Our warehouse customers move pallets between the loading dock and low racking, and can't find enough drivers. We want an autonomous forklift that fetches, carries and stacks pallets by itself, and that a person on foot can take over.

1. Volume: 200 trucks a year.
2. Load: 1,400 kg, centred 600 mm from the fork heel, raised to 2,300 mm; 700 kg raised to 3,500 mm.
3. Pallets: Euro, 800 × 1,200 mm, entered at the 800 mm end. Each of the two openings is 100 mm high and 227 mm wide, beside a middle block of 145 mm, with no board across the floor.
4. Size when it runs by itself: at most 2,500 mm long and 950 mm wide. With the forks down it passes a 2,800 mm door.
5. Empty mass: at most 1,600 kg, for the customers' goods lifts.
6. Floors: indoor concrete, sloping up to 2%, with steps of 4 mm at slab joints. A 10 mm threshold is crossed at walking pace.
7. Travel speed: 1.3 m/s with full load on the level.
8. Energy: 24 V, and a shift of 8 hours on one charge at a mean draw of 800 W.
9. Charging: it must fit the docks already on site. They touch two contacts, 40 mm apart and centred 288 mm above the floor, on the truck's right-hand side as seen facing the forks.
10. Safety: ISO 3691-4. It stops for people in its path, and can be stopped by hand from either side.
11. Cost: aim at 25,000 euros to build, without development.
12. Our trade is steel fabrication. There is no money for press dies, and only a few small moulds can be paid for. We can't heat-treat castings.

# The design

**What the load asks**

The load weighs 1,400 × 9.81 = 13.7 kN and sits 600 mm ahead of the heel. Nearly every main choice follows from where that force reaches the floor.

A counterbalanced truck would take any pallet. Its front axle would stand about 250 mm behind the heel, so the load tips with 1,400 × 0.85 = 1,190 kg m. Within 2,500 mm of length, its own mass can sit perhaps 750 mm behind that axle. It then needs 1,590 kg merely to balance and about 2,000 kg with a margin of a quarter. The goods lifts rule that out. The pallets are open at the floor, so I put two fixed legs under the forks instead.

Each leg is a solid S355 bar, 120 × 60 mm, and each fork is an upside-down channel that nests over it. Laden, a leg carries about 8.5 kN on wheels 705 mm ahead of the heel. At the rear bulkhead that gives 8,500 × 915 / 72,000 = 108 MPa. A hollow section of the same outside size with 5 mm walls would see about 230 MPa and bend twice as far, so the solid bar stays.

One 85 mm wheel is rated at 800 kg and a leg brings 867 kg, so each leg has two wheels on a rocking bogie. Lowered, the forks are 88 mm high. Each blade is an 8 mm plate on two bars of 20 × 50 mm, and sees about 140 MPa at the heel.

**A mast that fits the door**

A single mast for 3,500 mm would stand nearly 3,900 mm high. Two stages fit under the door. Two rams push the inner mast up 1,912 mm, and two leaf chains double that at the forks: 88 + 2 × 1,912 = 3,912 mm.

Doubling the travel also doubles the force. With an estimated 142 kg of carriage and 189 kg of inner mast, the rams need 2 × 1,542 × 9.81 + 189 × 9.81 = 32.1 kN. Two 35 mm plungers give 34.6 kN at 180 bar, and 38.5 at the relief valve's 200, which leaves 20% for friction. Each chain pulls 7.6 kN against a strength of 44 kN.

The chains lift 163 mm behind the heel, so the carriage rollers resist 13.7 × 0.763 = 10.5 kN m. They are 302 mm apart, which makes 17.4 kN a roller. I use bought 89.6 mm mast rollers. The outer rails are mast channel; the inner ones are welded from flats, then milled on their tracks.

The mast is bolted to the chassis through two ties 487 mm apart, with about 10.5 / 0.487 = 21.5 kN on each. The upper tie pulls on a 40 mm square beam between the side walls; the lower one bears on the edge of the battery bay's floor.

**Four points on the floor**

A single steered wheel in the middle would be simplest. But the laden centre of mass lies about 190 mm ahead of the heel, where that support triangle is only 120 mm wide on each side. I set the drive wheel 240 mm to the left and a twin castor 262 mm to the right, which gives over 200 mm. The castor is sprung, with 5 mm of travel, so that the drive wheel keeps its load over slab joints.

At full load, rolling takes 2,745 × 9.81 × 0.02 × 0.115 = 62 N m at the wheel. A 1.5 kW motor and a 22.4:1 gearbox give 102 N m continuously and 320 at peak. A 2% slope asks for 124 N m, so such slopes draw on the peak rating, which can't be held for long.

Turning the standing wheel takes roughly 0.7 × 5,400 N × 0.03 m = 113 N m. The steering motor gives 170 N m through a 4:1 gear pair. The gearbox hangs from a slewing ring, while the traction motor stays still on the drive plate above it. A splined shaft joins them, and no motor cable twists.

**The shift and the dock**

Eight hours at 800 W use 6.4 kWh. A 24 V, 360 Ah lead-acid battery holds 8.6 kWh, so a shift uses 74% of it. Lithium would be lighter, but costs more, and here the 288 kg helps to hold the drive end down. The charging contacts take the right wall, so the battery rolls out to the left on four rollers.

**Making 200 a year**

Without press dies, the chassis, mast and carriage are laser-cut plate and sawn bar, welded. Seats and pivot bores that must line up are cut after welding. The hood is drawn from ABS sheet over one tool. Only the turret cover and the two tiller-head shells get injection moulds. The tiller arm is an aluminium casting that the foundry has to heat-treat. Motors, gearbox, rams, power pack, chains, rollers, battery and sensors are bought.

**Seeing, stopping and wiring**

The navigation laser stands on the mast head, above the control box. The mast's top beam rises into its view once the forks pass 290 mm, so loads travel at 290 mm or lower; above that the truck creeps at 0.3 m/s. A safety scanner with a 3 m field hangs under the bumper, and contact strips run round the bumper and along both sides. With 5.4 kN on the drive wheel and a cautiously low grip of 0.5, stopping from 1.5 m/s takes about 1.1 m plus reaction time.

For hand driving there is a tiller. It only sends signals, and the brake applies at both ends of its pitch.

The harness climbs the fixed mast. The forks' cable runs over a sheave that bends it at 80 mm, ten times its diameter, and a spring keeps it taut. Two hoses run from the power pack, under the battery, to the rams.

**Assembly and service**

The chassis is welded and coated, then gets bogies, bed rollers and castor from below. Slewing ring and drive unit follow from below, the motors from above. The masts are nested on the bench, where screws behind the side rollers set their play, and the whole mast is lowered in and bolted. Battery, hood, tiller, bumper and control box come last. The hood is held by two screws. One 2 mm castor shim is removed for each 2 mm of wear on the drive tyre.

**Against the brief**

- Volume: laid out for 200 a year.
- Load and height: the forks reach 3,912 mm. A pressure sensor stops the lift at the load chart, which in the model still allows 1,400 kg to 2,600 mm, 1,100 kg to 3,200 and 800 kg to the top. It must be cut to 1,400 kg up to 2,300 mm and 700 kg to 3,500, with no load above that. Height and lifting force are met by calculation; strength is to be tested, as the welded inner rails and the ram clamps need a proof load on the first truck. I estimate 620,000 full-load roller passes for the rail welds; a proof load doesn't show that life, so their fatigue strength must be worked out.
- Pallets: met, with 12 mm above the lowered forks and at least 19 mm beside them. Pallets with closed bottoms can't be taken.
- Size: met, at 2,266 × 842 mm and 2,512 mm high. A lowered tiller adds up to about 570 mm in hand driving.
- Mass: met by estimate, at 1,345 kg; to be weighed.
- Floors: with full load a 2% slope exceeds the drive's continuous torque, so the buyer must name the longest slope, and the motor's short-time rating must cover it, or a stronger motor is needed; how long it can climb is to be tested. A 4 mm step under the castor is within its 5 mm of travel; one under the drive wheel can unload the castor for a moment, which is to be tested. At the 10 mm threshold the legs clear the floor by 14 mm and the bogies follow, but the castor reaches its solid stop and can then lift the drive wheel, so it needs more travel, and the drive wheel's grip is to be tested. The load chart must go no higher than the brief because of tipping. With the limits now in the model, I estimate tipping at about 6% of side slope. Stackers are tilted about that far with a raised load, which would leave no reserve. With 1,400 kg at 2,300 mm, the common centre of mass lies (1,400 × 300 + 142 × 300 + 189 × 150) / 2,745 = 179 mm lower than at 2,600, where it is about 2,200 mm up if the load's own centre is 600 mm above the forks. That puts tipping at about 6 × 2,200 / 2,021 = 6.5%; 700 kg at 3,500 mm gains more over 800 kg at the top. The reserve is still thin, so this must be worked out again from weighed masses and the mast's bending, and is also to be tested before release.
- Speed: met, at 1.5 m/s. The motor allows 3,000 / 22.4 × 0.23π / 60 = 1.6, and the level takes 62 of its 102 N m.
- Shift: met by calculation with a new battery, at 74% against the usual limit of 80%. Worn to 80% of its capacity, it would be drained to 93%, so it must be replaced sooner or be larger; to be tested with a worn battery.
- Dock: met, with the contacts 40 mm apart and centred 288 mm up on the right wall.
- Safety: not met forks first; the rest is to be tested. There are four stop buttons, two of them on the left and right sides of the control box. Forks first, no safety scanner looks ahead; photocells in the fork tips and a limit of 0.3 m/s have to serve, which is the weakest point. Before release, safety scanners must watch that path too and stop the truck; where they can see past the legs and a lowered pallet has to be worked out, and they add to the cost. The model doesn't yet have these scanners.
- Cost: not costed; bought parts and shop hours must be added up against the 25,000 euros. Lead-acid cells, cut and welded plate, and only three injection moulds serve it.
- Shop limits: no press dies. The tiller arm depends on the foundry's heat treatment, and its upright stop should be shove-tested.

design.py (build123d, millimetres) builds the pieces and their assembly, and ends with product, the parts list, where each made piece names the folder of its shop programs. Its other words: bodies: what moves as one, the first standing still; joins: how the copies of a body hold; joints: a tree, each at 0 in the pose drawn; stops: copies that meet at the end of a range; couples: gears, screws, belts and cables; rolls: how it runs on the floor; springs: their two ends; cables: drawn only; order: each copy with the way it comes from, and how far; show: about six seconds of the product at work; along: threaded on before the wire is fixed; carries: the load of its use; yearly: how many are made in a year; spec: the ratings, loads, sizes and flows of such a product; drives: what moves each axis; tools: tool points with their payload; unit: two parts of one bought reducer or screw. Part 1 of 6:

FILE: design.py
"""Driverless 1.4 t pallet stacker. x runs toward the fork tips from the fork heel, y to the operator's left, z up from the floor."""
import functools
import math
from bisect import bisect
from itertools import accumulate

from build123d import *


SIDES = (-1, 1)
CLEAR = {3: 3.4, 4: 4.5, 6: 6.6, 8: 9, 10: 11, 12: 13.5}  # ISO 273 medium
SINK = {3: 6.72, 6: 13.44, 8: 17.92, 10: 22.4, 12: 26.88}  # ISO 10642
WASHER_M6, WASHER_M12 = (6.4, 18, 1.6), (13, 35, 5)  # ISO 7093, DIN 6340
NUT_M12 = (12, 18, 10.8)  # ISO 4032
LEAD = 0.5  # lead-in chamfer of shafts and bores
EDGE_BREAK, MITRE_ROUND = 0.3, 0.2  # of the cut edges that a hand meets
PRESS, RING_PRESS, JOURNAL = 0.05, 0.02, 0.01  # interference of pressed pins and bushes, of outer rings in K7 seats, and of inner rings on k5 journals
BUTTON_HOLE, SENSOR_HOLE = 22.5, 18.5  # IEC 60947-5-1 buttons, M18 sensors
CABLE_HOLE, SKIRT_HOLE, PLATE_HOLE, GLAND, FORK_GLAND, GLAND_PLAY = 24, 36, 48, 25, 16, 0.5

# Chassis
HALF, WALL = 400, 8
INSIDE = HALF - WALL
WALL_REAR, WALL_LOW, WALL_TOP, WALL_PEAK, WALL_ROUND = -160, 55, 836, -485, 125
WALL_FOOT, WALL_LEAN, LID_SLOPE = -706, 6, 13
NOSE, CORNER_X, CORNER_R = -925, -745, 150
SKIRT_TOP, TAB_HALF, TAB_TOP, ARCH_HALF, ARCH_FLAT, ARCH_TOP = 296, 100, 380, 265, 130, 115
ROLL_FLAT = 12  # straight between two rolled radii
TAB_BLEND = 10  # wider where the hood is trimmed round it
WALL_EYE, WALL_EYE_D = (-675, 75), 12
BULKHEAD_T, REAR_BULKHEAD, FRONT_BULKHEAD, FRONT_TOP = 10, -220, -545, 825
HOSE_Y, CROSS_HOSE_Y, HOSE_Z, HARNESS_Y, HARNESS_W, HARNESS_LOW, LEAD_WINDOW = 360, -110, 125, 290, 40, 775, ((165, 275), (732, 795))
HOSE_HOLE, ADAPTOR_HOLE, UNION_WINDOW = 36, 28, ((-330, -235), (320, 382))  # made-up hose ends pass, 25.4 over corners; a spanner reaches them through the floor
BAY_X, BAY_W, BAY_FLOOR, BAY_SILL, BAY_TOP, BAY_R = (FRONT_BULKHEAD + BULKHEAD_T + REAR_BULKHEAD) / 2, 299, 178, 175, 722, (6, 12)
BATTERY_W, BATTERY_L, BATTERY_H, TRAY_T, TRAY_CORNER, TRAY_EYE = 291, 768, 535, 5, 38, (70, 28)
CELL, CELL_POSTS = (198, 83, 472), 28  # IEC 60254-2 series L, 4 PzS 360
GUIDE_T, GUIDE_H, GUIDE_L, GUIDE_LEAD, GUIDE_ZS = 10, 30, 760, 60, (330, 500)  # the battery has 2 of play each way
BED_D, BED_L, BED_SPINDLE, BED_YS, BUFFER, BUFFER_ZS = 40, 270, 15, (-285, -95, 95, 285), (50, 9), (300, 620)  # roller bed and end buffers
BED_Z, BED_SPAN = BAY_FLOOR - BED_D / 2, REAR_BULKHEAD - FRONT_BULKHEAD - BULKHEAD_T
KEEPER_W, KEEPER_Z, KEEPER_SCREWS = 90, (690, 765), [(BAY_X + dx, 745) for dx in (-25, 25)]
DOOR_X, DOOR_Z, DOOR_T = (-436, -195), (180, 680), 3
CHARGE_X, CHARGE_Z, CHARGE_L, CHARGE_H, CHARGE_PITCH = -571, 288, 264, 70, 224
CONTACTS, CONTACT_STUD, CONTACT_PITCH = [(14, side * 20) for side in SIDES], 8, 126
CHARGE_LEAD_X, CHARGE_BOSS, TERMINAL_L = CHARGE_X + CONTACTS[0][0] - CONTACT_PITCH / 2, (62, 24, 14), 10  # an insulating boss takes both terminals through the wall
PLATE_Z, PLATE_T, PLATE_SIDE, PLATE_FRONT, PLATE_LOBE = 322, 25, -690, -748, 116  # drive plate
PLATE_TOP = PLATE_Z + PLATE_T
DECK_T, PLATE_SEAM, DECK_HOLE_X, DECK_HOLE_YS = 20, -45, -590, (-HOSE_Y, -178)
NOSE_PLATE_T, NOSE_PLATE_HALF, NOSE_PLATE_BACK, NOSE_PLATE_R, GUSSET_Y, GUSSET_H = 15, 94, -830, 80, 68, 120
BRACKET_T, BRACKET_W, BRACKET_L, BRACKET_LOW, HOOD_SCREW_X, HOOD_SCREW_YS = 6, 40, 60, 803, -585, (-150, 120)

# Legs and load wheels
LEG_Y, LEG_W, LEG_H, LEG_LOW, LEG_END, LEG_TIP, LEG_NOSE_T, LEG_NOSE_H = 190, 120, 60, 18, 605, 817, 20, 50
LEG_TOP = LEG_LOW + LEG_H
BOGIE_X, BOGIE_PITCH, LOAD_D, LOAD_W = 705, 92, 85, 65
LEG_CHEEK_T, LEG_CHEEK_LOW, LINK_T, LINK_H, LINK_IN = 15, 14, 10, 46, 34.5
AXLE_D, AXLE_COLLAR, AXLE_END_D, PIVOT_D, PIVOT_HEAD, PIVOT_GROOVE = 20, 25, 16, 20, 30, (17, 7)
ROCK, ROCK_STOP_L, ROCK_STOP_H, ROCK_STOP_T = 10, 168, 6, 8  # the bogie's stop, inside each cheek
ROCK_PAD_L, ROCK_PAD_H, ROCK_PAD_R = 14, 12, 4  # a pad over each axle
LINK_FLAT = LEG_TOP - ROCK_PAD_H - LOAD_D / 2  # from the pivot to the link's flats, which lie level under a pad at full rock
PIVOT_BUSH, SLIP = 23, 0.04  # ISO 3547 bush; play of pins that slide in
AXLE_RING = (20.1, 28, 2)  # DIN 988; keeps each wheel bearing against the axle's collar
SHELF_W, SHELF_TOP = 120, 45  # between the legs
BEARING_6204, BEARING_6007 = (20, 28.6, 47, 14), (35, 43.7, 62, 14)  # bore, inner ring, outside, width

# Drive, steering and castor
DRIVE_X, DRIVE_Y, DRIVE_D, DRIVE_W = -685, 240, 230, 90
CASTOR_Y, CASTOR_D, CASTOR_W, CASTOR_H, CASTOR_GAP, TRAIL = -262, 140, 50, 235, 24, 35
CASTOR_PAD, CASTOR_PAD_T, CASTOR_PITCH, POST, POST_WALL = (130, 190), 15, (90, 150), 80, 6
CASTOR_SPRING, CASTOR_TRAVEL, CASTOR_SHIM, CASTOR_SHIMS = 40, 5, 2, 3  # a shim comes out for each 2 that the drive tyre wears
CASTOR_SEAT = CASTOR_SHIM * CASTOR_SHIMS
MODULE, GEAR_TEETH, PINION_TEETH, BACKLASH = 3, 80, 20, 0.12
GEAR_Z, GEAR_W, GEAR_BORE, GEAR_HUB, GEAR_PILOT = 280, 20, 60, 132, 5
PINION_Y = DRIVE_Y - MODULE * (GEAR_TEETH + PINION_TEETH) / 2
PINION_W, PINION_H, PINION_HUB, PINION_BORE = 24, 42, 44, 20
SHAFT_SHOULDER, SHAFT_SHORT, SHAFT_TAP, END_WASHER = 25, 0.5, 16, (6.6, 28, 3)  # a screw in the DIN 332 centre thread draws the pinion against the shoulder
KEY_W, KEY_TO = 6, 12.8  # DIN 6885 keyway for a 20 shaft
SLEW_BORE, SLEW_RACE, SLEW_D, SLEW_H, SLEW_INNER_PCD, SLEW_OUTER_PCD = 90, 148, 210, 25, 112, 187  # RU148G
SLEW_SEAT, SLEW_PLAY, SLEW_HOLES, SLEW_SINK, SLEW_ACCESS = 5, 0.05, 12, (14, 9), 15  # the ring's register in the drive plate
SLEW_Z = PLATE_Z + SLEW_SEAT - SLEW_H
SENSE_TEETH, SENSE_ANGLE, SENSE_SPIGOT, SENSE_PITCH = 16, 11 * 360 / GEAR_TEETH, 55, 70  # wheel angle encoder
MOTOR_SPIGOT, MOTOR_PCD, MOTOR_H, BRAKE_H, BRAKE_PCD, STEER_SPIGOT, STEER_PCD, WHEEL_PCD = 80, 180, 233, 45, 112, 70, 100, 80
SPUR_RATIO, BEVEL_RATIO, LAY_Y = 3.5, 6.4, -72
SPLINE, SPLINE_Z, SPLINE_END_ROOM, SPLINE_LEAD = (6, 16, 20, 4), (295, 325), 2, 1  # ISO 14: teeth, root, outside, width; the motor's shaft slides into the gearbox, greased
PACK_Y, PACK_Z, PACK_PITCH, TANK_NECK = -266, 580, 80, 110
PACK_PLATE_Y, PACK_PLATE_TOP, PACK_PLATE_SCREWS, GAUGE_PORT = (-358, -192), 620, [(-345, 556), (-345, 605), (-200, 556)], (-38, 0)
PACK_X, PACK_BLOCK = FRONT_BULKHEAD - WALL, 135
TANK_X, TANK_HALF, TANK_Z, TANK_R, TANK_WALL = (-240, -6), 68, (-228, -35), 40, 3  # 4.9 L for the 3.7 L that the rams take

# Mast
FORK_LOWERED, FORK_Z, STROKE = 88, 290, 1912
RISE = (FORK_Z - FORK_LOWERED) / 2  # of the inner mast, as drawn
MAST_X, RAIL_DEPTH, FLANGE_T, RAIL_TOP = -127, 126, 18, 2365
RAIL_BACK, TRACK = MAST_X - RAIL_DEPTH / 2, RAIL_DEPTH - 2 * FLANGE_T
OUTER_Y, OUTER_W, OUTER_TOP = 343, 50, 2360
INNER_Y, INNER_W, INNER_FLANGE_T, WEB_W, WEB_T, WEB_LAND, INNER_LOW = 253, 75, 18, 85, 12, 5, 83
WEB_ROOT = 2  # root face of the web's K bevels
INNER_HALF = WEB_W / 2 + INNER_FLANGE_T
LOW_ROLLER_Z, CARRIAGE_ROLLER_ZS, TOP_ROLLER_Z = 128, (138, 440), 2315  # mast closed; the carriage's track begins above the key's hole in the web
ROLLER = (45, 58, 89.6, 25)  # bore, inner ring, outside, width
STUB_L, STUB_D, STUB_SHOULDER, STUB_SPIGOT, SPIGOT_L, SPIGOT_SEAT = 64, 52, 33.5, 24, 3.5, 4
TOP_STUB_D, TOP_STUB_PITCH, TOP_STUB_TAP, TOP_SPIGOT = 80, (48, 34), 21, (20, 12)
CARRIER_D, CARRIER_L, CARRIER_GAP, SIDE_ROLLER, SIDE_PROUD = 34, 32, 2, (26, 16, 10), 1.7  # side roller: outside, width, pin
CARRIER_SEAT, SIDE_AXLE = STUB_L - CARRIER_L - CARRIER_GAP, CARRIER_L + SIDE_PROUD - SIDE_ROLLER[0] / 2
ADJUSTER, ADJUSTER_THREAD, ADJUSTER_LS = 10, 20, {"Roller adjuster": 35, "Top roller adjuster": 45}  # a screw behind each carrier sets its play to 0.3 in the nested mast
CARRIER_PIN, CARRIER_PIN_AT, CARRIER_PIN_L = 4, [(0, 12)], 16  # keeps the side roller square to its track
TIE_T, TIE_H, TIE_ZS, MAST_BOLT_PITCH = 20, 120, (228, 715), (640, 70)  # the lower tie bears on the edge of the bay's floor
CROSS_BEAM, CROSS_BEAM_Z = 40, TIE_ZS[1] + MAST_BOLT_PITCH[1] / 2
WIDE_TIE_Z, WIDE_TIE_H, WIDE_TIE_T = 2058, 90, 15
RAIL_SCREW_Z = 2062  # for accessories, on both sides
TOP_SWITCH_Z = 2085  # sees the inner tie before the rams bottom
TOP_TIE_Z, TOP_TIE_W, TOP_TIE_H, TOP_TIE_MITRE = 2185, 100, 60, 35
TOP_TIE_WALL, TOP_TIE_R = 10, 15  # hot-finished section; its open ends carry the twist of both chains
INNER_TIE_H, INNER_TIE_T, CATCH, CATCH_GAP = 120, 8, (12, 20, 40), 10
BEAM_T, BEAM_BACK, RIB_T, RIB_H = 25, -292, 20, 70
RAM_X, RAM_Y, RAM_D, ROD_D, RAM_TOP = -135, 372, 55, 35, 2305
RAM_CAP, RAM_SEAM = 40, 2
RAM_SPIGOT, RAM_GROOVE, RAM_LOCK_Z = (20, 30), (16, 7), LEG_TOP - 18
PORT_X, PORT, ADAPTOR_L = -48, (16.66, 12, 1.337), 70  # G3/8: diameter, depth, pitch
CLAMP_Z, CLAMP_H, CLAMP_T, CLAMP_SPLAY, CLAMP_PITCH = 1450, 100, 3, 5, RAIL_DEPTH - FLANGE_T
SHIELD_T, SHIELD_Z, SHIELD_X, SHIELD_SCREW_X, SHIELD_SCREW_ZS = 3, (90, 745), (-163, -100), -172, (230, 430, 635)
CHAIN_X, CHAIN_Y, CHAIN_D, PITCH_R, FORK_CABLE_Y = -163, 198, 14, 48, 120
ANCHOR_H, ANCHOR_L = 36, 92  # the lower anchors set the chains: 11 to let out, 28 to take up
CHAIN_PITCH, CHAIN_LINKS, CHAIN_PIN, LEAF_PACK, ANCHOR_EYE = 15.875, 139, 5.08, 3.2, 28  # ISO 4347 LL1044, counted from anchor pin to anchor pin
PULLEY_X, PULLEY_DROP, PULLEY_YS = CHAIN_X - PITCH_R, 58, (-CHAIN_Y, CHAIN_Y)
PULLEY_Z = RAIL_TOP - PULLEY_DROP + RISE
PULLEY_D, PULLEY_W, PULLEY_GROOVE, PULLEY_GAP, HANGER_T, HANGER_W = 98, 24, 18, 28, 10, 40  # for an ISO 4347 LL1044 chain, 16.1 wide
PULLEY_PIN, PULLEY_HUB, PULLEY_HEAD, PULLEY_LOCK = 25, (38, 27), (44, 4), 17.5  # a screw through the pin's head keeps it from turning
FORK_CABLE_D, SHEAVE_R, SHEAVE_D, SHEAVE_GROOVE = 8, 80, 174, 9  # the cable bends at ten times its diameter, in a round groove
SHEAVE_X, SHEAVE_DROP, SHEAVE_NOTCH, SHEAVE_FOOT = -160, 63, -225, (-250, -192)  # the end of the beam's notch keeps the cable in its groove
TIE_CABLE_X, TENSIONER_X, CABLE_CLAMP = SHEAVE_X - SHEAVE_R, SHEAVE_X + SHEAVE_R, 20  # a clamp under the top tie takes the cable's pull
GUARD_Z, GUARD_HALF, GUARD_T, GUARD_R, GUARD_HOLE, GUARD_SCREW_Y, GUARD_SCREW_ZS, CLIP_T = (830, 1570), 338, 4, 15, 7.5, 316, (870, 1170, 1470), 1

# Carriage and forks; heights count from the fork's top
FORK_L, FORK_W, FORK_T, BAR_W, BAR_H, BAR_END = 1150, 180, 8, 20, 50, 1000
TIP_W, TIP_T, TIP_H, TIP_BACK, TIP_TAIL = 96, 5, 40, 6, 28
ROOT_R, BAR_HOLE, BAR_HOLE_XS, BAR_PAIR_X, BAR_PAIR_PITCH = 8, 10, (70, 965), 893, 24
CONDUIT_D, CONDUIT_GROOVE, CONDUIT_X = 8, 8.5, (-55, 995)  # sunk in the inner bar
CONDUIT_Y, BAR_MIDDLE = LEG_Y - FORK_W / 2 + BAR_W - CONDUIT_D / 2, -FORK_T - BAR_H / 2
BAR_JIG_HOLES = [(-40, 60), (-40, 190), (BAR_END - 35, BAR_MIDDLE - 15)]  # hold the inner bar while it is grooved
FORK_WINDOWS, WINDOW_W = [(623, 790), (548, 603)], 80
HEEL_HALF, HEEL_T, HEEL_TOP, HEEL_ROUND, HEEL_POST, HEEL_EYE_Z = 385, 20, 270, 50, 40, 90
HEEL_BAR_H = 30
BACKREST_HALF, BACKREST_X, BACKREST_T, BACKREST_TOP = 315, -62, 12, 470
CHEEK_T, CHEEK_BACK, LUG_Z, LUG_T, LUG_X, LUG_W = 20, -165, 140, 20, (-177, -68), 31
CHEEK_Y = INNER_Y - WEB_T / 2 - 2 - STUB_L
FLAP_Z, FLAP_L, FLAP_W, FLAP_T, FLAP_ANGLE = 170, 150, 80, 4, 20
FLAP_PAD_Z, FLAP_PAD_T = (20, 45), 8
CAMERA_Z, CAMERA_PITCH, SWITCH_Z = 325, 80, 60
CABLE_LUG_Z, CABLE_LUG_X, CABLE_LUG_IN, WIRE_X, FORK_ENCODER_Y = 190, (-147, -62), 100, -135, -90
TENSIONER, TENSIONER_STROKE = (26, 100), 60

# Hood and lid
SKIN, HOOD_TOP, HOOD_FACE, HOOD_LEAN, HOOD_HALF, HOOD_ROUND, HOOD_EDGE = 4, 888, -820, 4, 338, 115, 52
BEAD, BEAD_R, LEDGE, LEDGE_R, DRAFT = 38, 50, 380, 24, 3
NICHE_R, NICHE_TOP = 86, 665
POCKET_Y, POCKET_Z, POCKET_L, POCKET_H, POCKET_X = 208, 690, 136, 64, -772
HOOD_STOP_X, HOOD_WALL = -590, 4.25  # wall of 8 sheet once drawn
LID_L, LID_H, LID_R, LID_T, LID_OPEN = 259, 46, 38, 2, 77
LID_GRIP, LID_RIB, LID_RIB_XS = (20, 120), (4, 710, 25), (-215, -75)  # finger notch and stiffeners
HINGE_YS, HINGE_W, HINGE_LEAF, HINGE_T, HINGE_PITCH, HINGE_HOLE = (-160, 160), 60, 40, 6, 36, 28

# Tiller; its own frame has X up the arm and Z toward the operator
COLUMN_X, PIVOT_X, PIVOT_Z, TILLER_LEAN, TILLER_DOWN, PIVOT_OFF, GRIP_X = -850, -900, 440, 13, 90, -14, 720
ARM_WALL, ARM_SLOT, ARM_SLOT_END, ARM_EYE_X, ARM_EYE_D, GRIP_HALF, GRIP_BAR, GRIP_D = 6, 45.5, 46, 72, 22, 218, 20, 28
ARM_SEAM_X, ARM_SEAM_W, ARM_SEAM_DEPTH = 185, 3, 1
ARM_SLOT_R, GRIP_SEAT, GRIP_SCREW_Y, GATE_X, GATE_Y, GATE_PAD = 9, 24, 254, 400, 43, (6, 4.5)
ARM_ROWS = [(-22, -35, 35, -36, 14, 5, 0), (35, -37, 37, -38, 27, 5, 0), (110, -35, 35, -27, 35, 4.5, 0), (205, -37, 37, -15, 42, 4, 0),
            (340, -39, 39, -13, 42, 4, 0), (450, -44, 44, -18, 34, 3.5, 0), (515, -52, 52, -24, 28, 3, 0), (550, -68, 68, -26, 27, 3, 0),
            (580, -104, 104, -27, 27, 3, 0), (606, -138, 138, -26, 26, 3, 0)]
HORN_ROWS = [(599, 0, 90, 26, 29), (600, 60, 88, 26, 29), (606, 120, 80, 23, 28), (619, 174, 66, 19, 27), (647, 216, 40, 18, 25),
             (692, 233, 8, 19, 24), (728, 233, 0, 20, 23), (741, 233, 0, 15, 17), (747, 233, 0, 6, 7)]  # x, y, heading, half width, half depth
POD_LOW, POD_TOP, POD_HALF, POD_DEPTH, POD_WALL, POD_DRAFT, NECK_LOW = 630, 748, 52, 34, 3, 2, 603
POD_LOBES = [([(628, 70, 200), (634, 148, 100), (647, 185, 5), (659, 181, 5), (650, 148, 60), (650, 92, 30), (692, 45, 10)], 22, 4.5),
             ([(POD_LOW, POD_HALF, 14), (POD_TOP, POD_HALF, 14)], POD_DEPTH, 11),
             ([(NECK_LOW, 25, 10), (POD_LOW + 30, 25, 10)], 14, 9)]  # wings, pod and neck: half outline, depth, edge radius
POD_BLEND, NECK_HOLE, THROTTLE_LEAD_D = (1.5, 3.5), 10, 6  # where the lobes meet, on the skin and in the hollow; ways for the leads
POD_SCREWS, POD_BOSS, PIN_DRAFT, PILOT, BELLY_STEM = [(690, side * 38) for side in SIDES], 8.5, 0.6, {2.9: 2.3, 4.2: 3.4}, 9
TILLER_BOARD, TILLER_BOARD_PITCH, TILLER_BOARD_X, TILLER_BOARD_Z, BOARD_BOSS = (84, 62), (76, 54), 694, 22.5, 6
THROTTLE_W, THROTTLE_D, THROTTLE_LEAD_X, POD_BUTTON_D, POD_BUTTONS = 38, 56, 702, 16, [(675, -18), (675, 18), (698, 0)]  # lift, lower, horn
THROTTLE_HUB, THROTTLE_TURN, BELLY_TRAVEL = (44, 10), 30, 5
HEAD_D, HEAD_Z, HEAD_H, COLLAR_D, COLUMN_BORE, COLUMN_LOW, TURRET_SCREW_Z = 80, 391, 20, 42, 16, 270, 404  # column
HOUSING_D, HOUSING_FLANGE, HOUSING_PCD, HOUSING_LOW, HOUSING_TOP, HOUSING_BORE, ANGLE_PCD = 80, 112, 96, 290, 388, 56, 71
COLUMN_END, TILLER_WASHER = 25, (16.2, 26, 3)
TILLER_LUG_T, TILLER_STOP_T, TILLER_PIN, TILLER_PIN_HALF, BUSH_D, BUSH_L = 12, 15, 16, 36.5, 20, 12
SPRING_FOOT, SPRING_HEAD, FOOT_PIN, HEAD_PIN, HEAD_PIN_L = (-27, 1), (220, 10), 8, 10, 75  # gas spring eyes
SPRING_ROD, SPRING_TUBE, SPRING_TUBE_L, SPRING_NECK = 14, 28, 106, 14
TOE_L, TOE_Z, LUG_END, LUG_BOSS, CAM_R, CAM_PITCH = 25, 22, 35, 15, 22, (18, 73)  # the cam frees the brake between the two braking zones
JACK, JACK_L, JACK_LEAN, JACK_SEAT, JACK_GAP = 8, 20, 35, (15, 28), 0.5  # a screw in the toe lifts the spring's eye to its pin, and is then backed off
PARK_X, PARK_Y, PARK_Z, PARK_BAR, PARK_NOSE = -835, -22, 515, (5, 20), 28  # the park switch sees the arm's back only when it is upright
PARK_D, PARK_L, PARK_NUT = 12, 50, (12, 17, 4)
ZONE_X, ZONE_HALF, ZONE_T, ZONE_SCREW_Y, ZONE_SCREWS = (26, 36), 9, 10, 36.6, [(31, PIVOT_OFF + side * 4.5) for side in SIDES]  # a brake switch over each lug
ZONE_EYE, ZONE_EYE_Y, ZONE_GAP = 6, 16, 1  # its sensing face
FRICTION_RING, SWIVEL, SWIVEL_STOP_R, SWIVEL_STOP_D, SWIVEL_STOP_H = (68, 3.5), 90, 65, 16, 15
TURRET_X, TURRET_D, TURRET_Z, TURRET_WALL, TURRET_GAP, TURRET_SEAT = -835, (124, 106), (397, 635), 3, 39, 61.9
TURRET_BASE_D, TURRET_BASE_T, TURRET_OPEN = 117, 10, COLUMN_X - TURRET_X - 12

# Bumper
BUMPER_NOSE, BUMPER_CORNER_X, BUMPER_R, BUMPER_START, BUMPER_Z, BUMPER_T = -1098, -795, 270, -630, (134, 240), 3
BUMPER_SCREWS = [(-648, z) for z in (187, 224)]
EDGE_H, EDGE_OUT = 30, 18
REST_YS, REST_L, REST_H = (-265, -140, 140, 265), 110, 80
DECK_SCREW_OUT, BAND_EYE, BAND_EYE_D = 20, (220, 200), 12
SCANNER_X, SCANNER_PITCH, SONAR_Z, SONAR_PITCH, SONAR_SCREW_ZS = -1022, 70, 205, 130, (200, 226)

# Control box and sensor head
BOX_FRONT, BOX_BACK, BOX_Z, BOX_T, BOX_R, BOX_SEAM = -447, -168, (1585, 1955), 2, 20, 1620
BOX_SHIM = (6.4, 18, 3)  # between box and mast
BOX_INSIDE = OUTER_Y + BOX_SHIM[2]
BOX_HALF = BOX_INSIDE + BOX_T
BOX_NOTCH = [(-256, 1930), (-208, 1898)]
BOX_SCREW_X, BOX_SCREW_ZS = RAIL_BACK + FLANGE_T / 2, (1634, 1742, 1858)
FRAME_T, FRAME_HALF, FRAME_Z, PANEL_T, PANEL_RIM, PANEL_NOTCH, BACK_T = 6, 270, (1622, 1905), 3, 8, (243, 216, 1918), 4
BACK_X = BOX_NOTCH[1][0] - BACK_T
PANEL_SCREWS = [(y, z) for y in (-290, 290) for z in (1847, 1612)]
SCREEN_Z, SCREEN_W, SCREEN_H, SCREEN_RIM = 1791, 270, 204, 18
BUTTON_Z, BUTTON_YS, FRONT_STOP_Y = 1646, (90, 38, -14), -75
ANTENNA, ANTENNA_STUD = (-300, 60), 9
SIDE_X, LAMP_Z, RESET_Z, SIDE_STOP_Z = -350, 1862, 1785, 1700
VENT_X, VENT_Z, VENT_L, VENT_W, VENT_PITCH, VENTS = -236, 1742, 42, 5, 12, 17
EARTH_SCREW, NUT_M6 = (-248, 1632), (6, 10, 5.2)  # on the left side; ISO 4032
SENSOR_HALF, SENSOR_Z, SENSOR_NOSE, SENSOR_SLOPE, SENSOR_T = 103, (2155, 2285), -512, 28, 4
SENSOR_BACK, SENSOR_SCREWS = RAIL_BACK - TOP_TIE_W, [(y, 2194) for y in (-45, -15, 15, 45)]
EYE_W, EYE_H, EYE_PITCH = 140, 96, 166
COWL_SCREWS = [(-438, 2216), (-404, 2216), (-342, 2194)]  # for accessories, on both sides
LIDAR_X, LIDAR_POST, LIDAR_POST_H, LIDAR_PAD, LIDAR_PAD_T, LIDAR_PITCH = -405, 80, 48, (110, 150), 8, 128
SPOT_X, SPOT_PITCH, SPOT_LEAD_Y, ENCODER_Y, ENCODER_PITCH = -478, 40, 70, -135, 84
ROOF_GLANDS, FORK_ENTRY, FLOOR_GLAND = [(-330, 0), (-310, ENCODER_Y)], (-310, FORK_CABLE_Y), (-240, HARNESS_Y)
BOARD_L, BOARD_W, BOARD_T, BOARD_PITCH, BOARD_HOLE = 100, 70, 1.6, (90, 60), 3.2
BOARD_Y, BOARD_Z, STANDOFF, STANDOFF_HOLE = 35, 1695, 12, 4.2

# Electrical units: y, z, width, height, depth
UNIT_FOOT = 5
HEAT_PLATE_Y, HEAT_PLATE_Z, HEAT_PLATE_T, HEAT_PLATE_SCREWS = (-190, 150), (375, 798), 8, [(y, z) for y in (-175, 135) for z in (390, 783)]
PANEL_UNITS = {"Traction inverter": (-80, 505, 155, 200, 72), "Steering controller": (65, 690, 110, 130, 45), "Main contactor": (-158, 665, 56, 96, 66),
               "Safety contactor": (-94, 665, 56, 96, 66), "Pump contactor": (-30, 665, 56, 96, 66), "Fuse block": (-95, 756, 110, 70, 36), "Horn": (33, 520, 46, 110, 38),
               "Charge contactor": (82, 520, 44, 96, 45), "Terminal block": (65, 420, 100, 70, 36)}
PLUG_UNIT, JUNCTION_UNIT, HEIGHT_UNIT = (-20, 772, 110, 84, 36), (0, 410, 110, 100, 32), (0, 0, 70, ENCODER_PITCH + 16, 60)
BOX_UNITS = {"Computer": (-160, 1760, 200, 200, 75), "Safety controller": (10, 1830, 110, 130, 110), "Network switch": (115, 1830, 50, 130, 85),
             "Radio": (210, 1835, 90, 120, 40), "Converter": (195, 1695, 120, 120, 45), "Box terminal block": (110, 1695, 40, 126, 45)}


def tan(angle):
    return math.tan(math.radians(angle))


def polar(r, angle):
    return r * math.cos(math.radians(angle)), r * math.sin(math.radians(angle))


def circle_of(pcd, count, start=0, about=(0, 0)):
    return [(about[0] + x, about[1] + y) for x, y in (polar(pcd / 2, start + 360 * k / count) for k in range(count))]


def grid_of(dx, dy, about=(0, 0)):
    """Two or four places, dx and dy apart."""
    return sorted({(about[0] + i * dx / 2, about[1] + j * dy / 2) for i in SIDES for j in SIDES})


def outline(*corners, mode=Mode.ADD):
    """Adds a polygon to the open sketch; a third number rounds that corner."""
    turn = sum(a[0] * b[1] - b[0] * a[1] for a, b in zip(corners, corners[1:] + corners[:1]))
    with BuildSketch(mode=Mode.PRIVATE) as shape:
        Polygon(*[c[:2] for c in corners[::1 if turn > 0 else -1]], align=None)
        for x, y, r in (c for c in corners if len(c) == 3):
            fillet(shape.vertices().sort_by_distance((x, y, 0))[0], r)
    add(shape.sketch, mode=mode)


def holes(places, d):
    """Takes round holes out of the open sketch."""
    with Locations(*places):
        Circle(d / 2, mode=Mode.SUBTRACT)


def panel(xs, ys, r=0, mode=Mode.ADD):
    """Adds a rectangle between two x and two y to the open sketch."""
    with Locations((sum(xs) / 2, sum(ys) / 2)):
        w, h = abs(xs[1] - xs[0]), abs(ys[1] - ys[0])
        RectangleRounded(w, h, r, mode=mode) if r else Rectangle(w, h, mode=mode)


def block(xs, ys, zs, r=0, mode=Mode.ADD):
    """Adds a block, with its upright edges rounded by r, to the open part."""
    with BuildSketch(Plane.XY.offset(min(zs)), mode=Mode.PRIVATE) as plan:
        panel(xs, ys, r)
    extrude(plan.sketch, abs(zs[1] - zs[0]), mode=mode)


def rounds(d, span, places=((0, 0),), plane=Plane.XY, mode=Mode.ADD):
    """Adds cylinders, square to the plane over span, to the open part."""
    with BuildSketch(plane.offset(min(span)), mode=Mode.PRIVATE) as plan:
        with Locations(*places):
            Circle(d / 2)
    extrude(plan.sketch, abs(span[1] - span[0]), mode=mode)


def bores(d, span, places=((0, 0),), plane=Plane.XY):
    rounds(d, span, places, plane, Mode.SUBTRACT)


def turned(*corners, mode=Mode.ADD):
    """Revolves (diameter, z) corners about Z in the open part."""
    with BuildSketch(Plane.XZ, mode=Mode.PRIVATE) as half:
        outline(*[(c[0] / 2, *c[1:]) for c in corners])
    revolve(half.sketch, Axis.Z, mode=mode)


def folded(path, t):
    """Adds the section of a bent sheet to the open sketch. path is its outer face, turning left, with the outer radius at each bend."""
    points = [Vector(p[:2]) for p in path]
    lefts = [(b - a).normalized().rotate(Axis.Z, 90) for a, b in zip(points, points[1:])]
    inner = [p + (a + b) * (t / (1 + a.dot(b))) for p, a, b in zip(points, lefts[:1] + lefts, lefts + lefts[-1:])]
    outline(*path, *[(q.X, q.Y, *(r - t for r in p[2:])) for p, q in zip(path, inner)][::-1])


def bow(start, half, nose, corner_x, r, inset=0.0, splay=0):
    """The plan of a rounded front: sides from start, a corner radius, a short straight and one wide arc through the nose."""
    across, depth = half - r, corner_x - r - nose
    turn = math.degrees(2 * math.atan(depth / (across + ROLL_FLAT)))
    centre, r = Vector(corner_x, across), r - inset
    first, middle, last = (centre + Vector(polar(r, a)) for a in (90 + splay, 130, 180 - turn))
    flat = last + Vector(polar(ROLL_FLAT, 270 - turn))
    back = Vector(start, first.Y + (start - first.X) * tan(splay))
    with BuildSketch(mode=Mode.PRIVATE) as plan:
        with BuildLine():
            Line(back, first)
            ThreePointArc(first, middle, last)
            Line(last, flat)
            mirror(about=Plane.XZ)
            ThreePointArc(flat, (nose + inset, 0), (flat.X, -flat.Y))
            Line(back, (back.X, -back.Y))
        make_face()
    face = plan.sketch.face()
    return face if face.normal_at().Z > 0 else -face


def skirt_plan(inset=0.0, start=WALL_FOOT, splay=0):
    return bow(start, HALF, NOSE, CORNER_X, CORNER_R, inset, splay)


def bumper_plan(inset=0.0):
    return bow(BUMPER_START, HALF + BUMPER_T, BUMPER_NOSE, BUMPER_CORNER_X, BUMPER_R, inset)


def nose_arc(plan):
    return plan.edges().sort_by(Axis.X)[0]


def gear_teeth(teeth):
    """Adds the outline of a 20 degree involute gear, with a tooth on +X, to the open sketch."""
    pitch = MODULE * teeth / 2
    base, root, tip = pitch * math.cos(math.radians(20)), pitch - 1.25 * MODULE, pitch + MODULE

    def half_angle(r):
        involute = [math.tan(a) - a for a in (math.radians(20), math.acos(min(base / r, 1)))]
        return math.degrees((math.pi * MODULE / 2 - BACKLASH) / (2 * pitch) + involute[0] - involute[1])

    radii = [max(base, root) + (tip - max(base, root)) * k / 5 for k in range(6)]
    edges = []
    for k in range(teeth):
        middle, step = 360 * k / teeth, 360 / teeth
        up, down = ([polar(r, middle + side * half_angle(r)) for r in radii] for side in SIDES)
        feet = [polar(root, middle + a) for a in (-half_angle(root), half_angle(root), step / 2, step - half_angle(root))]
        edges += [Edge.make_spline([Vector(p) for p in flank]) for flank in (up, down)]
        edges += [Edge.make_three_point_arc(up[-1], polar(tip, middle), down[-1]), Edge.make_three_point_arc(*feet[1:])]
        edges += [Edge.make_line(foot, flank[0]) for foot, flank in zip(feet, (up, down)) if root < base]
    add(Face(Wire(edges)))


def clip_groove(d, z, way=1):
    """Corners of a DIN 471 groove whose loaded side is at z, on a shaft of d; it opens that way."""
    groove, width = {16: (15.2, 1.1), 25: (23.9, 1.3), 35: (33, 1.6), 45: (42.5, 1.85)}[round(d)]
    a, b = sorted((z, z + way * width))
    return [(d, a), (groove, a), (groove, b), (d, b)]


def unit_screws(y, z, w, h, depth):
    return grid_of(w - 20 if w > 140 else 0, h - 16, (y, z))


def section(x, y0, y1, z0, z1, n, mid, slope):
    """A rounded outline across X, widest at mid; n is how full it is, and both halves lean in by slope."""
    y, half, edges = (y0 + y1) / 2, (y1 - y0) / 2, []
    for high in (z1 - mid, z0 - mid):
        lean = min(slope * abs(high), 0.6 * half)
        turns = [k * math.pi / 400 for k in range(401)]
        rise = [abs(math.sin(t)) ** (2 / n) if 0 < k < 400 else 0 for k, t in enumerate(turns)]
        fine = [Vector(x, y + (half - lean * r) * math.copysign(abs(math.cos(t)) ** (2 / n), math.cos(t)), mid + high * r) for t, r in zip(turns, rise)]
        run = [0, *accumulate((b - a).length for a, b in zip(fine, fine[1:]))]
        spots = [(bisect(run, s := run[-1] * k / 12) - 1, s) for k in range(1, 12)]
        points = [fine[0], *(fine[i] + (fine[i + 1] - fine[i]) * ((s - run[i]) / (run[i + 1] - run[i])) for i, s in spots), fine[-1]]
        ways = [Vector(0, -lean, way * high).normalized() * (run[-1] / 12) for way in (1, -1)]
        edges.append(Edge.make_spline(points, ways, parameters=list(range(13)), scale=False))
    return Wire(edges)


def even(rows, count=30):
    """Rows at even steps, on curves that pass through the given ones without overshoot."""
    steps = [math.hypot(b[0] - a[0], max(abs(v - u) for u, v in zip(a[1:5], b[1:5]))) for a, b in zip(rows, rows[1:])]
    rates = [[(v - u) / h for u, v in zip(a, b)] for a, b, h in zip(rows, rows[1:], steps)]
    slopes = [rates[0], *([2 * p * q / (p + q) if p * q > 0 else 0 for p, q in zip(a, b)] for a, b in zip(rates, rates[1:])), rates[-1]]
    out = []
    for i in range(count):
        s, k = i * sum(steps) / (count - 1), 0
        while k < len(steps) - 1 and s > steps[k]:
            s, k = s - steps[k], k + 1
        t, h = s / steps[k], steps[k]
        out.append([(1 + 2 * t) * (1 - t) ** 2 * a + t * (1 - t) ** 2 * h * p + t * t * (3 - 2 * t) * b + t * t * (t - 1) * h * q
                    for a, b, p, q in zip(rows[k], rows[k + 1], slopes[k], slopes[k + 1])])
    return out


def body(rows):
    """A smooth, drafted solid along X through rows (x, y0, y1, z0, z1, n, mid)."""
    return Solid.make_loft([section(*r, tan(DRAFT)) for r in even(rows)])


# ---------------------------------------------------------------- hood, lid and tiller
def wall_top(x):
    return WALL_TOP - (x - WALL_PEAK) * tan(LID_SLOPE) if x > WALL_PEAK else WALL_TOP + (x - WALL_PEAK) * tan(DRAFT)


def shoulder(foot, lean, top, r, back, low):
    """Corners of a side view: a face that leans back from foot, a round, and a roof that rises to top at the wall's peak."""
    z = (top + (foot - SKIRT_TOP * tan(lean) - WALL_PEAK) * tan(DRAFT)) / (1 - tan(lean) * tan(DRAFT))
    return [(foot + (low - SKIRT_TOP) * tan(lean), low), (foot + (z - SKIRT_TOP) * tan(lean), z, r), (back, top + (back - WALL_PEAK) * tan(DRAFT))]


def tiller_at(pitch):
    return Pos(PIVOT_X, 0, PIVOT_Z) * Rot(0, TILLER_LEAN - 90 - pitch, 0) * Pos(0, 0, -PIVOT_OFF)


ROOF = Plane((WALL_PEAK, 0, HOOD_TOP), x_dir=(1, 0, tan(DRAFT)), z_dir=(-tan(DRAFT), 0, 1))
ROOF_SCREWS = [(HOOD_SCREW_X - WALL_PEAK, y) for y in HOOD_SCREW_YS]
LID_X = REAR_BULKHEAD - HINGE_T
LID_Z = wall_top(LID_X) + (LID_H - LID_T - HINGE_T) * math.hypot(1, tan(LID_SLOPE))
LID = Pos(LID_X, 0, LID_Z) * Rot(0, LID_SLOPE, 0)
LID_SCREWS = [p for y in HINGE_YS for p in grid_of(0, HINGE_PITCH, (-HINGE_HOLE, y))]
TILLER = tiller_at(0)
GAUGE, KEY_SWITCH = (POCKET_Y - 26, POCKET_Z), (POCKET_Y + 30, POCKET_Z)


def creases(shape, back, low):
    """The sharp edges of a cover's body, without those of its back and its underside."""
    sides = {}
    for face in shape.faces():
        for edge in face.edges():
            sides.setdefault(edge, []).append(face.normal_at(edge @ 0.5))
    return [e for e, n in sides.items() if n[0].dot(n[-1]) < 0.99 and (e @ 0.5).X < back - 0.5 and (e @ 0.5).Z > low + 0.5]


def break_rim(piece, t, by, low=-math.inf, more=()):
    """Breaks the cut edges round both faces of the open sheet piece; its holes, and a seam at its underside, stay square. By 0, it stays as cut."""
    if by:
        openings = {edge for face in piece.faces() for wire in face.inner_wires() for edge in wire.edges()}
        chamfer([*(e for e in creases(piece.part, math.inf, low) if abs(e.length - t) > 0.1 and e not in openings), *more], by)


@functools.cache
def hood_form(inset):
    """The hood as a full body, inset under its outer skin, and running on past its trimmed edges."""
    back, low = WALL_PEAK + 30, SKIRT_TOP - 30
    with BuildPart() as bead:
        with BuildSketch(Plane.XZ):
            outline(*shoulder(WALL_FOOT - BEAD + inset, WALL_LEAN, WALL_TOP + BEAD - inset, WALL_ROUND + BEAD - inset, back, low), (back, low))
        extrude(amount=HALF + 6 - inset, both=True)
        fillet(creases(bead.part, back, low), BEAD_R - inset)
    with BuildPart() as band:
        with BuildSketch(Plane.XY.offset(low)):
            add(skirt_plan(5 + inset, WALL_FOOT + 40, DRAFT))
            gap = [(x, TAB_HALF + 4 + inset - (x - NOSE) * tan(DRAFT)) for x in (NOSE, back)]
            outline(*gap, *[(x, -y) for x, y in gap[::-1]], mode=Mode.SUBTRACT)
        extrude(amount=LEDGE)
        split(bisect_by=Plane((NOSE, 0, LEDGE - inset), z_dir=(-tan(DRAFT), 0, 1)), keep=Keep.BOTTOM)
        fillet([e for e in creases(band.part, WALL_FOOT + 40, low) if abs((e @ 0.5).Y) > TAB_HALF + 15], LEDGE_R - inset)
        fillet(creases(band.part, WALL_FOOT + 40, low), 12 - inset)
    with BuildPart() as niche:
        turned((0, low), (2 * (NICHE_R + inset), low), (2 * (NICHE_R + inset), NICHE_TOP + inset, NICHE_R + inset - 10), (0, NICHE_TOP + inset + NICHE_R * tan(DRAFT)))
    with BuildPart() as pocket:
        for depth in (0, 60):
            with BuildSketch(Plane.YZ.offset(POCKET_X + inset - depth)):
                with Locations((POCKET_Y, POCKET_Z)):
                    grow = 2 * (inset * tan(35) + depth * tan(20))
                    SlotOverall(POCKET_L + grow, POCKET_H + grow)
        loft(ruled=True)
        fillet(pocket.edges().group_by(Axis.X)[-1], 4 + inset)
    with BuildPart() as form:
        with BuildSketch(Plane.XZ):
            outline(*shoulder(HOOD_FACE + inset, HOOD_LEAN, HOOD_TOP - inset, HOOD_ROUND - inset, back, low), (back, low))
        extrude(amount=HALF, both=True)
        for side in SIDES:
            split(bisect_by=Plane((HOOD_FACE, side * (HOOD_HALF - inset), 0), z_dir=(tan(DRAFT), -side, 0)))
        fillet(creases(form.part, back, low), HOOD_EDGE - inset)
        add([Pos(COLUMN_X, 0, 0) * Rot(0, 0, 180) * niche.part, pocket.part], mode=Mode.SUBTRACT)
        fillet(creases(form.part, back, low), 12 - inset)
        add(bead.part)
        fillet(creases(form.part, back, low), 9 + inset)
        add(band.part)
        fillet(creases(form.part, back, low), 5 + inset)
    return form.part


def make_hood():
    with BuildPart() as hood:
        add(hood_form(SKIN - HOOD_WALL))
        block((NOSE, WALL_PEAK - 2), (-HALF, HALF), (SKIRT_TOP + 0.2, HOOD_TOP + 10), mode=Mode.INTERSECT)
        add(hood_form(SKIN), mode=Mode.SUBTRACT)
        bores(CLEAR[6], (-10, 1), ROOF_SCREWS, ROOF)
        bores(BUTTON_HOLE, (-10, 1), [(HOOD_STOP_X - WALL_PEAK, 0)], ROOF)
        bores(BUTTON_HOLE, (POCKET_X - 1, POCKET_X + 10), [GAUGE, KEY_SWITCH], Plane.YZ)
    return hood.part


def arm_seam():
    """The V-groove that runs round the stem."""
    x, y0, y1, z0, z1, n, mid = min(even(ARM_ROWS, 400), key=lambda row: abs(row[0] - ARM_SEAM_X))
    steps = ((-ARM_SEAM_W, ARM_SEAM_DEPTH), (0, -ARM_SEAM_DEPTH), (ARM_SEAM_W, ARM_SEAM_DEPTH))
    with BuildPart(mode=Mode.PRIVATE) as seam:
        block((x - ARM_SEAM_W, x + ARM_SEAM_W), (y0 - 5, y1 + 5), (z0 - 5, z1 + 5))
        add(Solid.make_loft([section(x + dx, y0 - out, y1 + out, z0 - out, z1 + out, n, mid, tan(DRAFT)) for dx, out in steps], ruled=True), mode=Mode.SUBTRACT)
    return seam.part


@functools.cache
def arm_body():
    """The tiller's stem and both horns, before they are cored and machined."""
    rows = [(x, -y, 180 - heading, w, d) for x, y, heading, w, d in HORN_ROWS[:0:-1]] + HORN_ROWS
    with BuildPart() as arm:
        add(body(ARM_ROWS))
        add(arm_seam(), mode=Mode.SUBTRACT)
        add(Solid.make_loft([Pos(x, y, 0) * Rot(0, 0, heading) * section(0, -w, w, -d, d, 2.5, 0, tan(DRAFT)) for x, y, heading, w, d in rows]))
        with BuildSketch(Plane.XZ), Locations((GATE_X, 0)):
            Ellipse(*GATE_PAD)
        extrude(amount=-GATE_Y)
    return arm.part


@functools.cache
def arm_core():
    """The way for the gas spring and the wires; it runs out at both ends."""
    rows = [(x, y0 + ARM_WALL, y1 - ARM_WALL, z0 + ARM_WALL, z1 - ARM_WALL, n, mid) for x, y0, y1, z0, z1, n, mid in ARM_ROWS[2:6]]
    return body([(-70, -18, 18, -18, 9, 4, 0), (-22, -18, 18, -18, 9, 4, 0), (35, -19, 19, -26, 21, 4, 0), *rows,
                 (530, -42, 42, -18, 21, 3, 0), (600, -30, 30, -15, 15, 3, 0), (690, -30, 30, -15, 15, 3, 0)])


def make_tiller_arm():
    with BuildPart() as arm:
        add(arm_body())
        add(arm_core(), mode=Mode.SUBTRACT)
        block((-60, ARM_SLOT_END), (-ARM_SLOT / 2, ARM_SLOT / 2), (-60, 60), ARM_SLOT_R, Mode.SUBTRACT)
        block((GRIP_X - GRIP_SEAT, GRIP_X + 60), (-GRIP_HALF, GRIP_HALF), (-60, 60), ARM_SLOT_R, Mode.SUBTRACT)
        bores(ARM_EYE_D, (-60, 60), [(ARM_EYE_X, 0)])
        bores(BUSH_D, (-60, 60), [(0, PIVOT_OFF)], Plane.XZ)
        bores(HEAD_PIN, (-60, 60), [SPRING_HEAD], Plane.XZ)
        with Locations(*[Plane((GRIP_X, side * GRIP_SCREW_Y, 0), z_dir=(0, side, 0)) for side in SIDES]):
            CounterSinkHole(CLEAR[6] / 2, SINK[6] / 2, 60, 90)
        with Locations(*[Plane((x, side * ZONE_SCREW_Y, z), z_dir=(0, side, 0)) for side in SIDES for x, z in ZONE_SCREWS]):
            CounterSinkHole(CLEAR[3] / 2, SINK[3] / 2, 20, 90)
    return arm.part


def on_arm(x, z, pitch=0):
    """Where a point of the tiller's middle plane lies in the truck's side view."""
    spot = (tiller_at(pitch) * Pos(x, 0, z)).position
    return spot.X, spot.Z

def by_eye(down, back, lean):
    """A point of the side view so far down a line that leans through the gas spring's lower eye, and so far behind that line."""
    spot = Vector(on_arm(*SPRING_FOOT)) + Vector(polar(down, 270 - lean)) + Vector(polar(back, -lean))
    return spot.X, spot.Y


def make_bay_lid(broken=EDGE_BREAK):
    top, (deep, wide) = HINGE_T + LID_T, LID_GRIP
    with BuildPart() as lid:
        with BuildSketch(Plane.YZ):
            folded([(HALF, top - LID_H), (HALF, top, LID_R), (-HALF, top, LID_R), (-HALF, top - LID_H)], LID_T)
        extrude(amount=-LID_L)
        block((-LID_L - deep, deep - LID_L), (-wide / 2, wide / 2), (0, top), 12, Mode.SUBTRACT)
        bores(CLEAR[6], (0, top), LID_SCREWS)
        break_rim(lid, LID_T, broken)
    return lid.part


def make_lid_rib():
    t, length, h = LID_RIB
    with BuildPart() as rib:
        block((-t / 2, t / 2), (-length / 2, length / 2), (-h, 0))
    return rib.part


@functools.cache
def pod_form(inset):
    """One half of the tiller head as a full body, inset under its skin."""
    with BuildPart() as form:
        for half, depth, edge in POD_LOBES:
            with BuildPart() as lobe:
                with BuildSketch():
                    outline(*half, *[(x, -y, r) for x, y, r in half[::-1]])
                    if inset:
                        offset(amount=-inset)
                extrude(amount=depth - inset, taper=POD_DRAFT)
                fillet(lobe.edges().group_by(Axis.Z)[-1], edge - inset)
        fillet(creases(form.part, POD_TOP, 0), POD_BLEND[bool(inset)])
    return form.part


def pod_bosses(places, d, low):
    """Adds drafted bosses that hang from the floor of a head shell to the open part."""
    for place in places:
        with BuildSketch(Plane.XY.offset(low), mode=Mode.PRIVATE) as tip, Locations(place):
            Circle(d / 2)
        extrude(tip.sketch, POD_DEPTH - POD_WALL / 2 - low, taper=-PIN_DRAFT)


def cored_holes(d, mouth, end, places):
    """Cuts holes that narrow from their mouth by a core pin's draft into the open part."""
    with Locations(*[Plane((x, y, mouth), z_dir=(0, 0, end - mouth)) for x, y in places]):
        Cone(d / 2, d / 2 - abs(end - mouth) * tan(PIN_DRAFT), abs(end - mouth), align=(Align.CENTER, Align.CENTER, Align.MIN), mode=Mode.SUBTRACT)


def pod_notches(past=0):
    """What the cables, the grip bar, the throttles' leads and the belly switch take out of the rim; each runs on so far past the skin."""
    across = (-POD_HALF - past, POD_HALF + past)
    with BuildPart(mode=Mode.PRIVATE) as notches:
        rounds(NECK_HOLE, (NECK_LOW - past, POD_LOW), plane=Plane.YZ)
        rounds(GRIP_BAR + 0.2, across, [(GRIP_X, 0)], Plane.XZ)
        rounds(THROTTLE_LEAD_D, across, [(THROTTLE_LEAD_X, 0)], Plane.XZ)
        with BuildSketch(Plane.YZ.offset(POD_TOP + past)):
            RegularPolygon(BELLY_STEM + 0.1, 6)
        extrude(amount=-2 * POD_WALL - past)
    return notches.part


@functools.cache
def pod_shell():
    with BuildPart() as shell:
        add(pod_form(0))
        add(pod_form(POD_WALL), mode=Mode.SUBTRACT)
        pod_bosses(POD_SCREWS, POD_BOSS, 0)
        add(pod_notches(), mode=Mode.SUBTRACT)
    return shell.part


def make_tiller_head_front():
    floor, seats = POD_DEPTH - POD_WALL, grid_of(*TILLER_BOARD_PITCH, (TILLER_BOARD_X, 0))
    with BuildPart() as front:
        add(pod_shell())
        pod_bosses(seats, BOARD_BOSS, TILLER_BOARD_Z)
        bores(PILOT[2.9], (0, floor), seats)
        cored_holes(PILOT[4.2], 0, floor, POD_SCREWS)
    return front.part


def make_tiller_head_back():
    with BuildPart() as back:
        add(pod_shell())
        cored_holes(CLEAR[4] + POD_DEPTH * 2 * tan(PIN_DRAFT), 0, POD_DEPTH, POD_SCREWS)
        bores(POD_BUTTON_D + 0.2, (0, POD_DEPTH), POD_BUTTONS)
    return back.part


def make_grip_bar():
    with BuildPart() as bar:
        rounds(GRIP_BAR, (-GRIP_HALF, GRIP_HALF))
        for side in SIDES:
            bores(6, (side * GRIP_HALF, side * (GRIP_HALF - 18)))
    return bar.part


def turret_form(inset):
    (low, top), (foot, neck) = TURRET_Z, TURRET_D
    with BuildPart() as form:
        turned((0, low), (foot - 2 * inset, low), (neck - 2 * inset, top - inset, 46 - inset), (0, top - inset))
    return form.part


def turret_slot():
    low, top = TURRET_Z
    with BuildPart() as slot:
        for z in (low - 5, top + 5):
            with BuildSketch(Plane.XY.offset(z)):
                half = TURRET_GAP + (z - low) * tan(1)
                panel((-TURRET_D[0], TURRET_OPEN + (z - low) * tan(4)), (-half, half))
        loft(ruled=True)
    return slot.part


def turret_shell():
    with BuildPart() as cover:
        add(turret_form(0))
        add(turret_form(TURRET_WALL), mode=Mode.SUBTRACT)
        add(turret_slot(), mode=Mode.SUBTRACT)
    return cover.part


def make_turret_cover():
    with BuildPart() as cover:
        add(turret_shell())
        bores(CLEAR[4], (-TURRET_D[0], TURRET_D[0]), [(0, TURRET_SCREW_Z)], Plane.XZ)
    return cover.part


def make_turret_base():
    column, r = (COLUMN_X - TURRET_X, 0), TURRET_BASE_D / 2
    with BuildPart() as base:
        with BuildSketch():
            Circle(r)
            holes([column], HEAD_D + 0.2)
            holes(circle_of(HOUSING_PCD, 4, 45, column), 20)
            panel((-r, TURRET_OPEN), (-r, r), mode=Mode.SUBTRACT)
        extrude(amount=TURRET_BASE_T / 2, both=True)
        for side in SIDES:
            bores(4, (side * (r - 10), side * r), plane=Plane.XZ)
    return base.part


def make_column_housing():
    seat, width = BEARING_6007[2] - RING_PRESS, BEARING_6007[3]
    with BuildPart() as housing:
        turned((seat + 2 * LEAD, HOUSING_LOW), (HOUSING_D - 2, HOUSING_LOW), (HOUSING_D, HOUSING_LOW + 1), (HOUSING_D, TAB_TOP), (HOUSING_FLANGE, TAB_TOP),
               (HOUSING_FLANGE, HOUSING_TOP), (seat + 2 * LEAD, HOUSING_TOP), (seat, HOUSING_TOP - LEAD), (seat, HOUSING_TOP - width), (HOUSING_BORE, HOUSING_TOP - width),
               (HOUSING_BORE, HOUSING_LOW + width), (seat, HOUSING_LOW + width), (seat, HOUSING_LOW + LEAD))
        bores(CLEAR[6], (TAB_TOP, HOUSING_TOP), circle_of(HOUSING_PCD, 4, 45))
        bores(4, (HOUSING_LOW, HOUSING_LOW + 10), circle_of(ANGLE_PCD, 2, 90))
    return housing.part


def make_tiller_column():
    d, ring, step = BEARING_6007[0] + JOURNAL, FRICTION_RING[0], HOUSING_LOW - 5
    with BuildPart() as column:
        turned((COLUMN_BORE, COLUMN_LOW), (COLUMN_END - 2, COLUMN_LOW), (COLUMN_END, COLUMN_LOW + 1), (COLUMN_END, step), (d - 2, step), (d, step + 1),
               *clip_groove(d, HOUSING_LOW, -1), (d, HOUSING_TOP), (COLLAR_D, HOUSING_TOP), (COLLAR_D, HOUSING_TOP + 1), (ring, HOUSING_TOP + 1), (ring, HEAD_Z),
               (HEAD_D, HEAD_Z), (HEAD_D, HEAD_Z + HEAD_H - 1), (HEAD_D - 2, HEAD_Z + HEAD_H), (COLUMN_BORE, HEAD_Z + HEAD_H))
    return column.part


def make_tiller_lug():
    def round_pin(r, angle):
        return circle_of(2 * r, 1, angle, (PIVOT_X, PIVOT_Z))[0]

    seat, (first, last) = HEAD_Z + HEAD_H, (90 - TILLER_LEAN + pitch for pitch in CAM_PITCH)
    toe = [on_arm(x, z, TILLER_DOWN) for x, z in ((LUG_END, TOE_Z - 6), (LUG_END, TOE_Z + TILLER_STOP_T), (ARM_SLOT_END - TOE_L, TOE_Z + TILLER_STOP_T))]
    with BuildPart() as lug:
        with BuildSketch(Plane.XZ):
            with Locations((PIVOT_X, PIVOT_Z)):
                Circle(CAM_R)
            outline((PIVOT_X, PIVOT_Z), round_pin(2 * CAM_R, first), round_pin(2 * CAM_R, last), mode=Mode.INTERSECT)
            with Locations((PIVOT_X, PIVOT_Z)):
                Circle(LUG_BOSS)
            outline((COLUMN_X + 15, seat), (COLUMN_X + 15, seat + 16), round_pin(LUG_BOSS - 1, 70), round_pin(LUG_BOSS - 1, 180), *toe, (COLUMN_X - HEAD_D / 2, seat))
            holes([(PIVOT_X, PIVOT_Z)], TILLER_PIN)
            holes([on_arm(*SPRING_FOOT)], FOOT_PIN)
        extrude(amount=TILLER_LUG_T / 2, both=True)
    return lug.part


def make_tiller_stop():
    """Stands between the lugs; the end of the arm's slot meets it when upright. Its nose guides the gas spring's eye while that is jacked up."""
    seat, post = HEAD_Z + HEAD_H, [on_arm(ARM_SLOT_END, z) for z in (-42, -28)]
    nose = [by_eye(down, FOOT_PIN + JACK_GAP, TILLER_LEAN) for down in (-8, 9)]
    with BuildPart() as stop:
        with BuildSketch(Plane.XZ):
            outline((COLUMN_X - 9, seat), *post, (PIVOT_X + 16, seat + 16), *nose, (COLUMN_X - HEAD_D / 2, seat))
        extrude(amount=TILLER_STOP_T / 2, both=True)
    return stop.part


JACK_AXIS = Plane(Plane.XZ.from_local_coords(on_arm(*SPRING_FOOT)), z_dir=Plane.XZ.from_local_coords(polar(1, 270 - JACK_LEAN)))
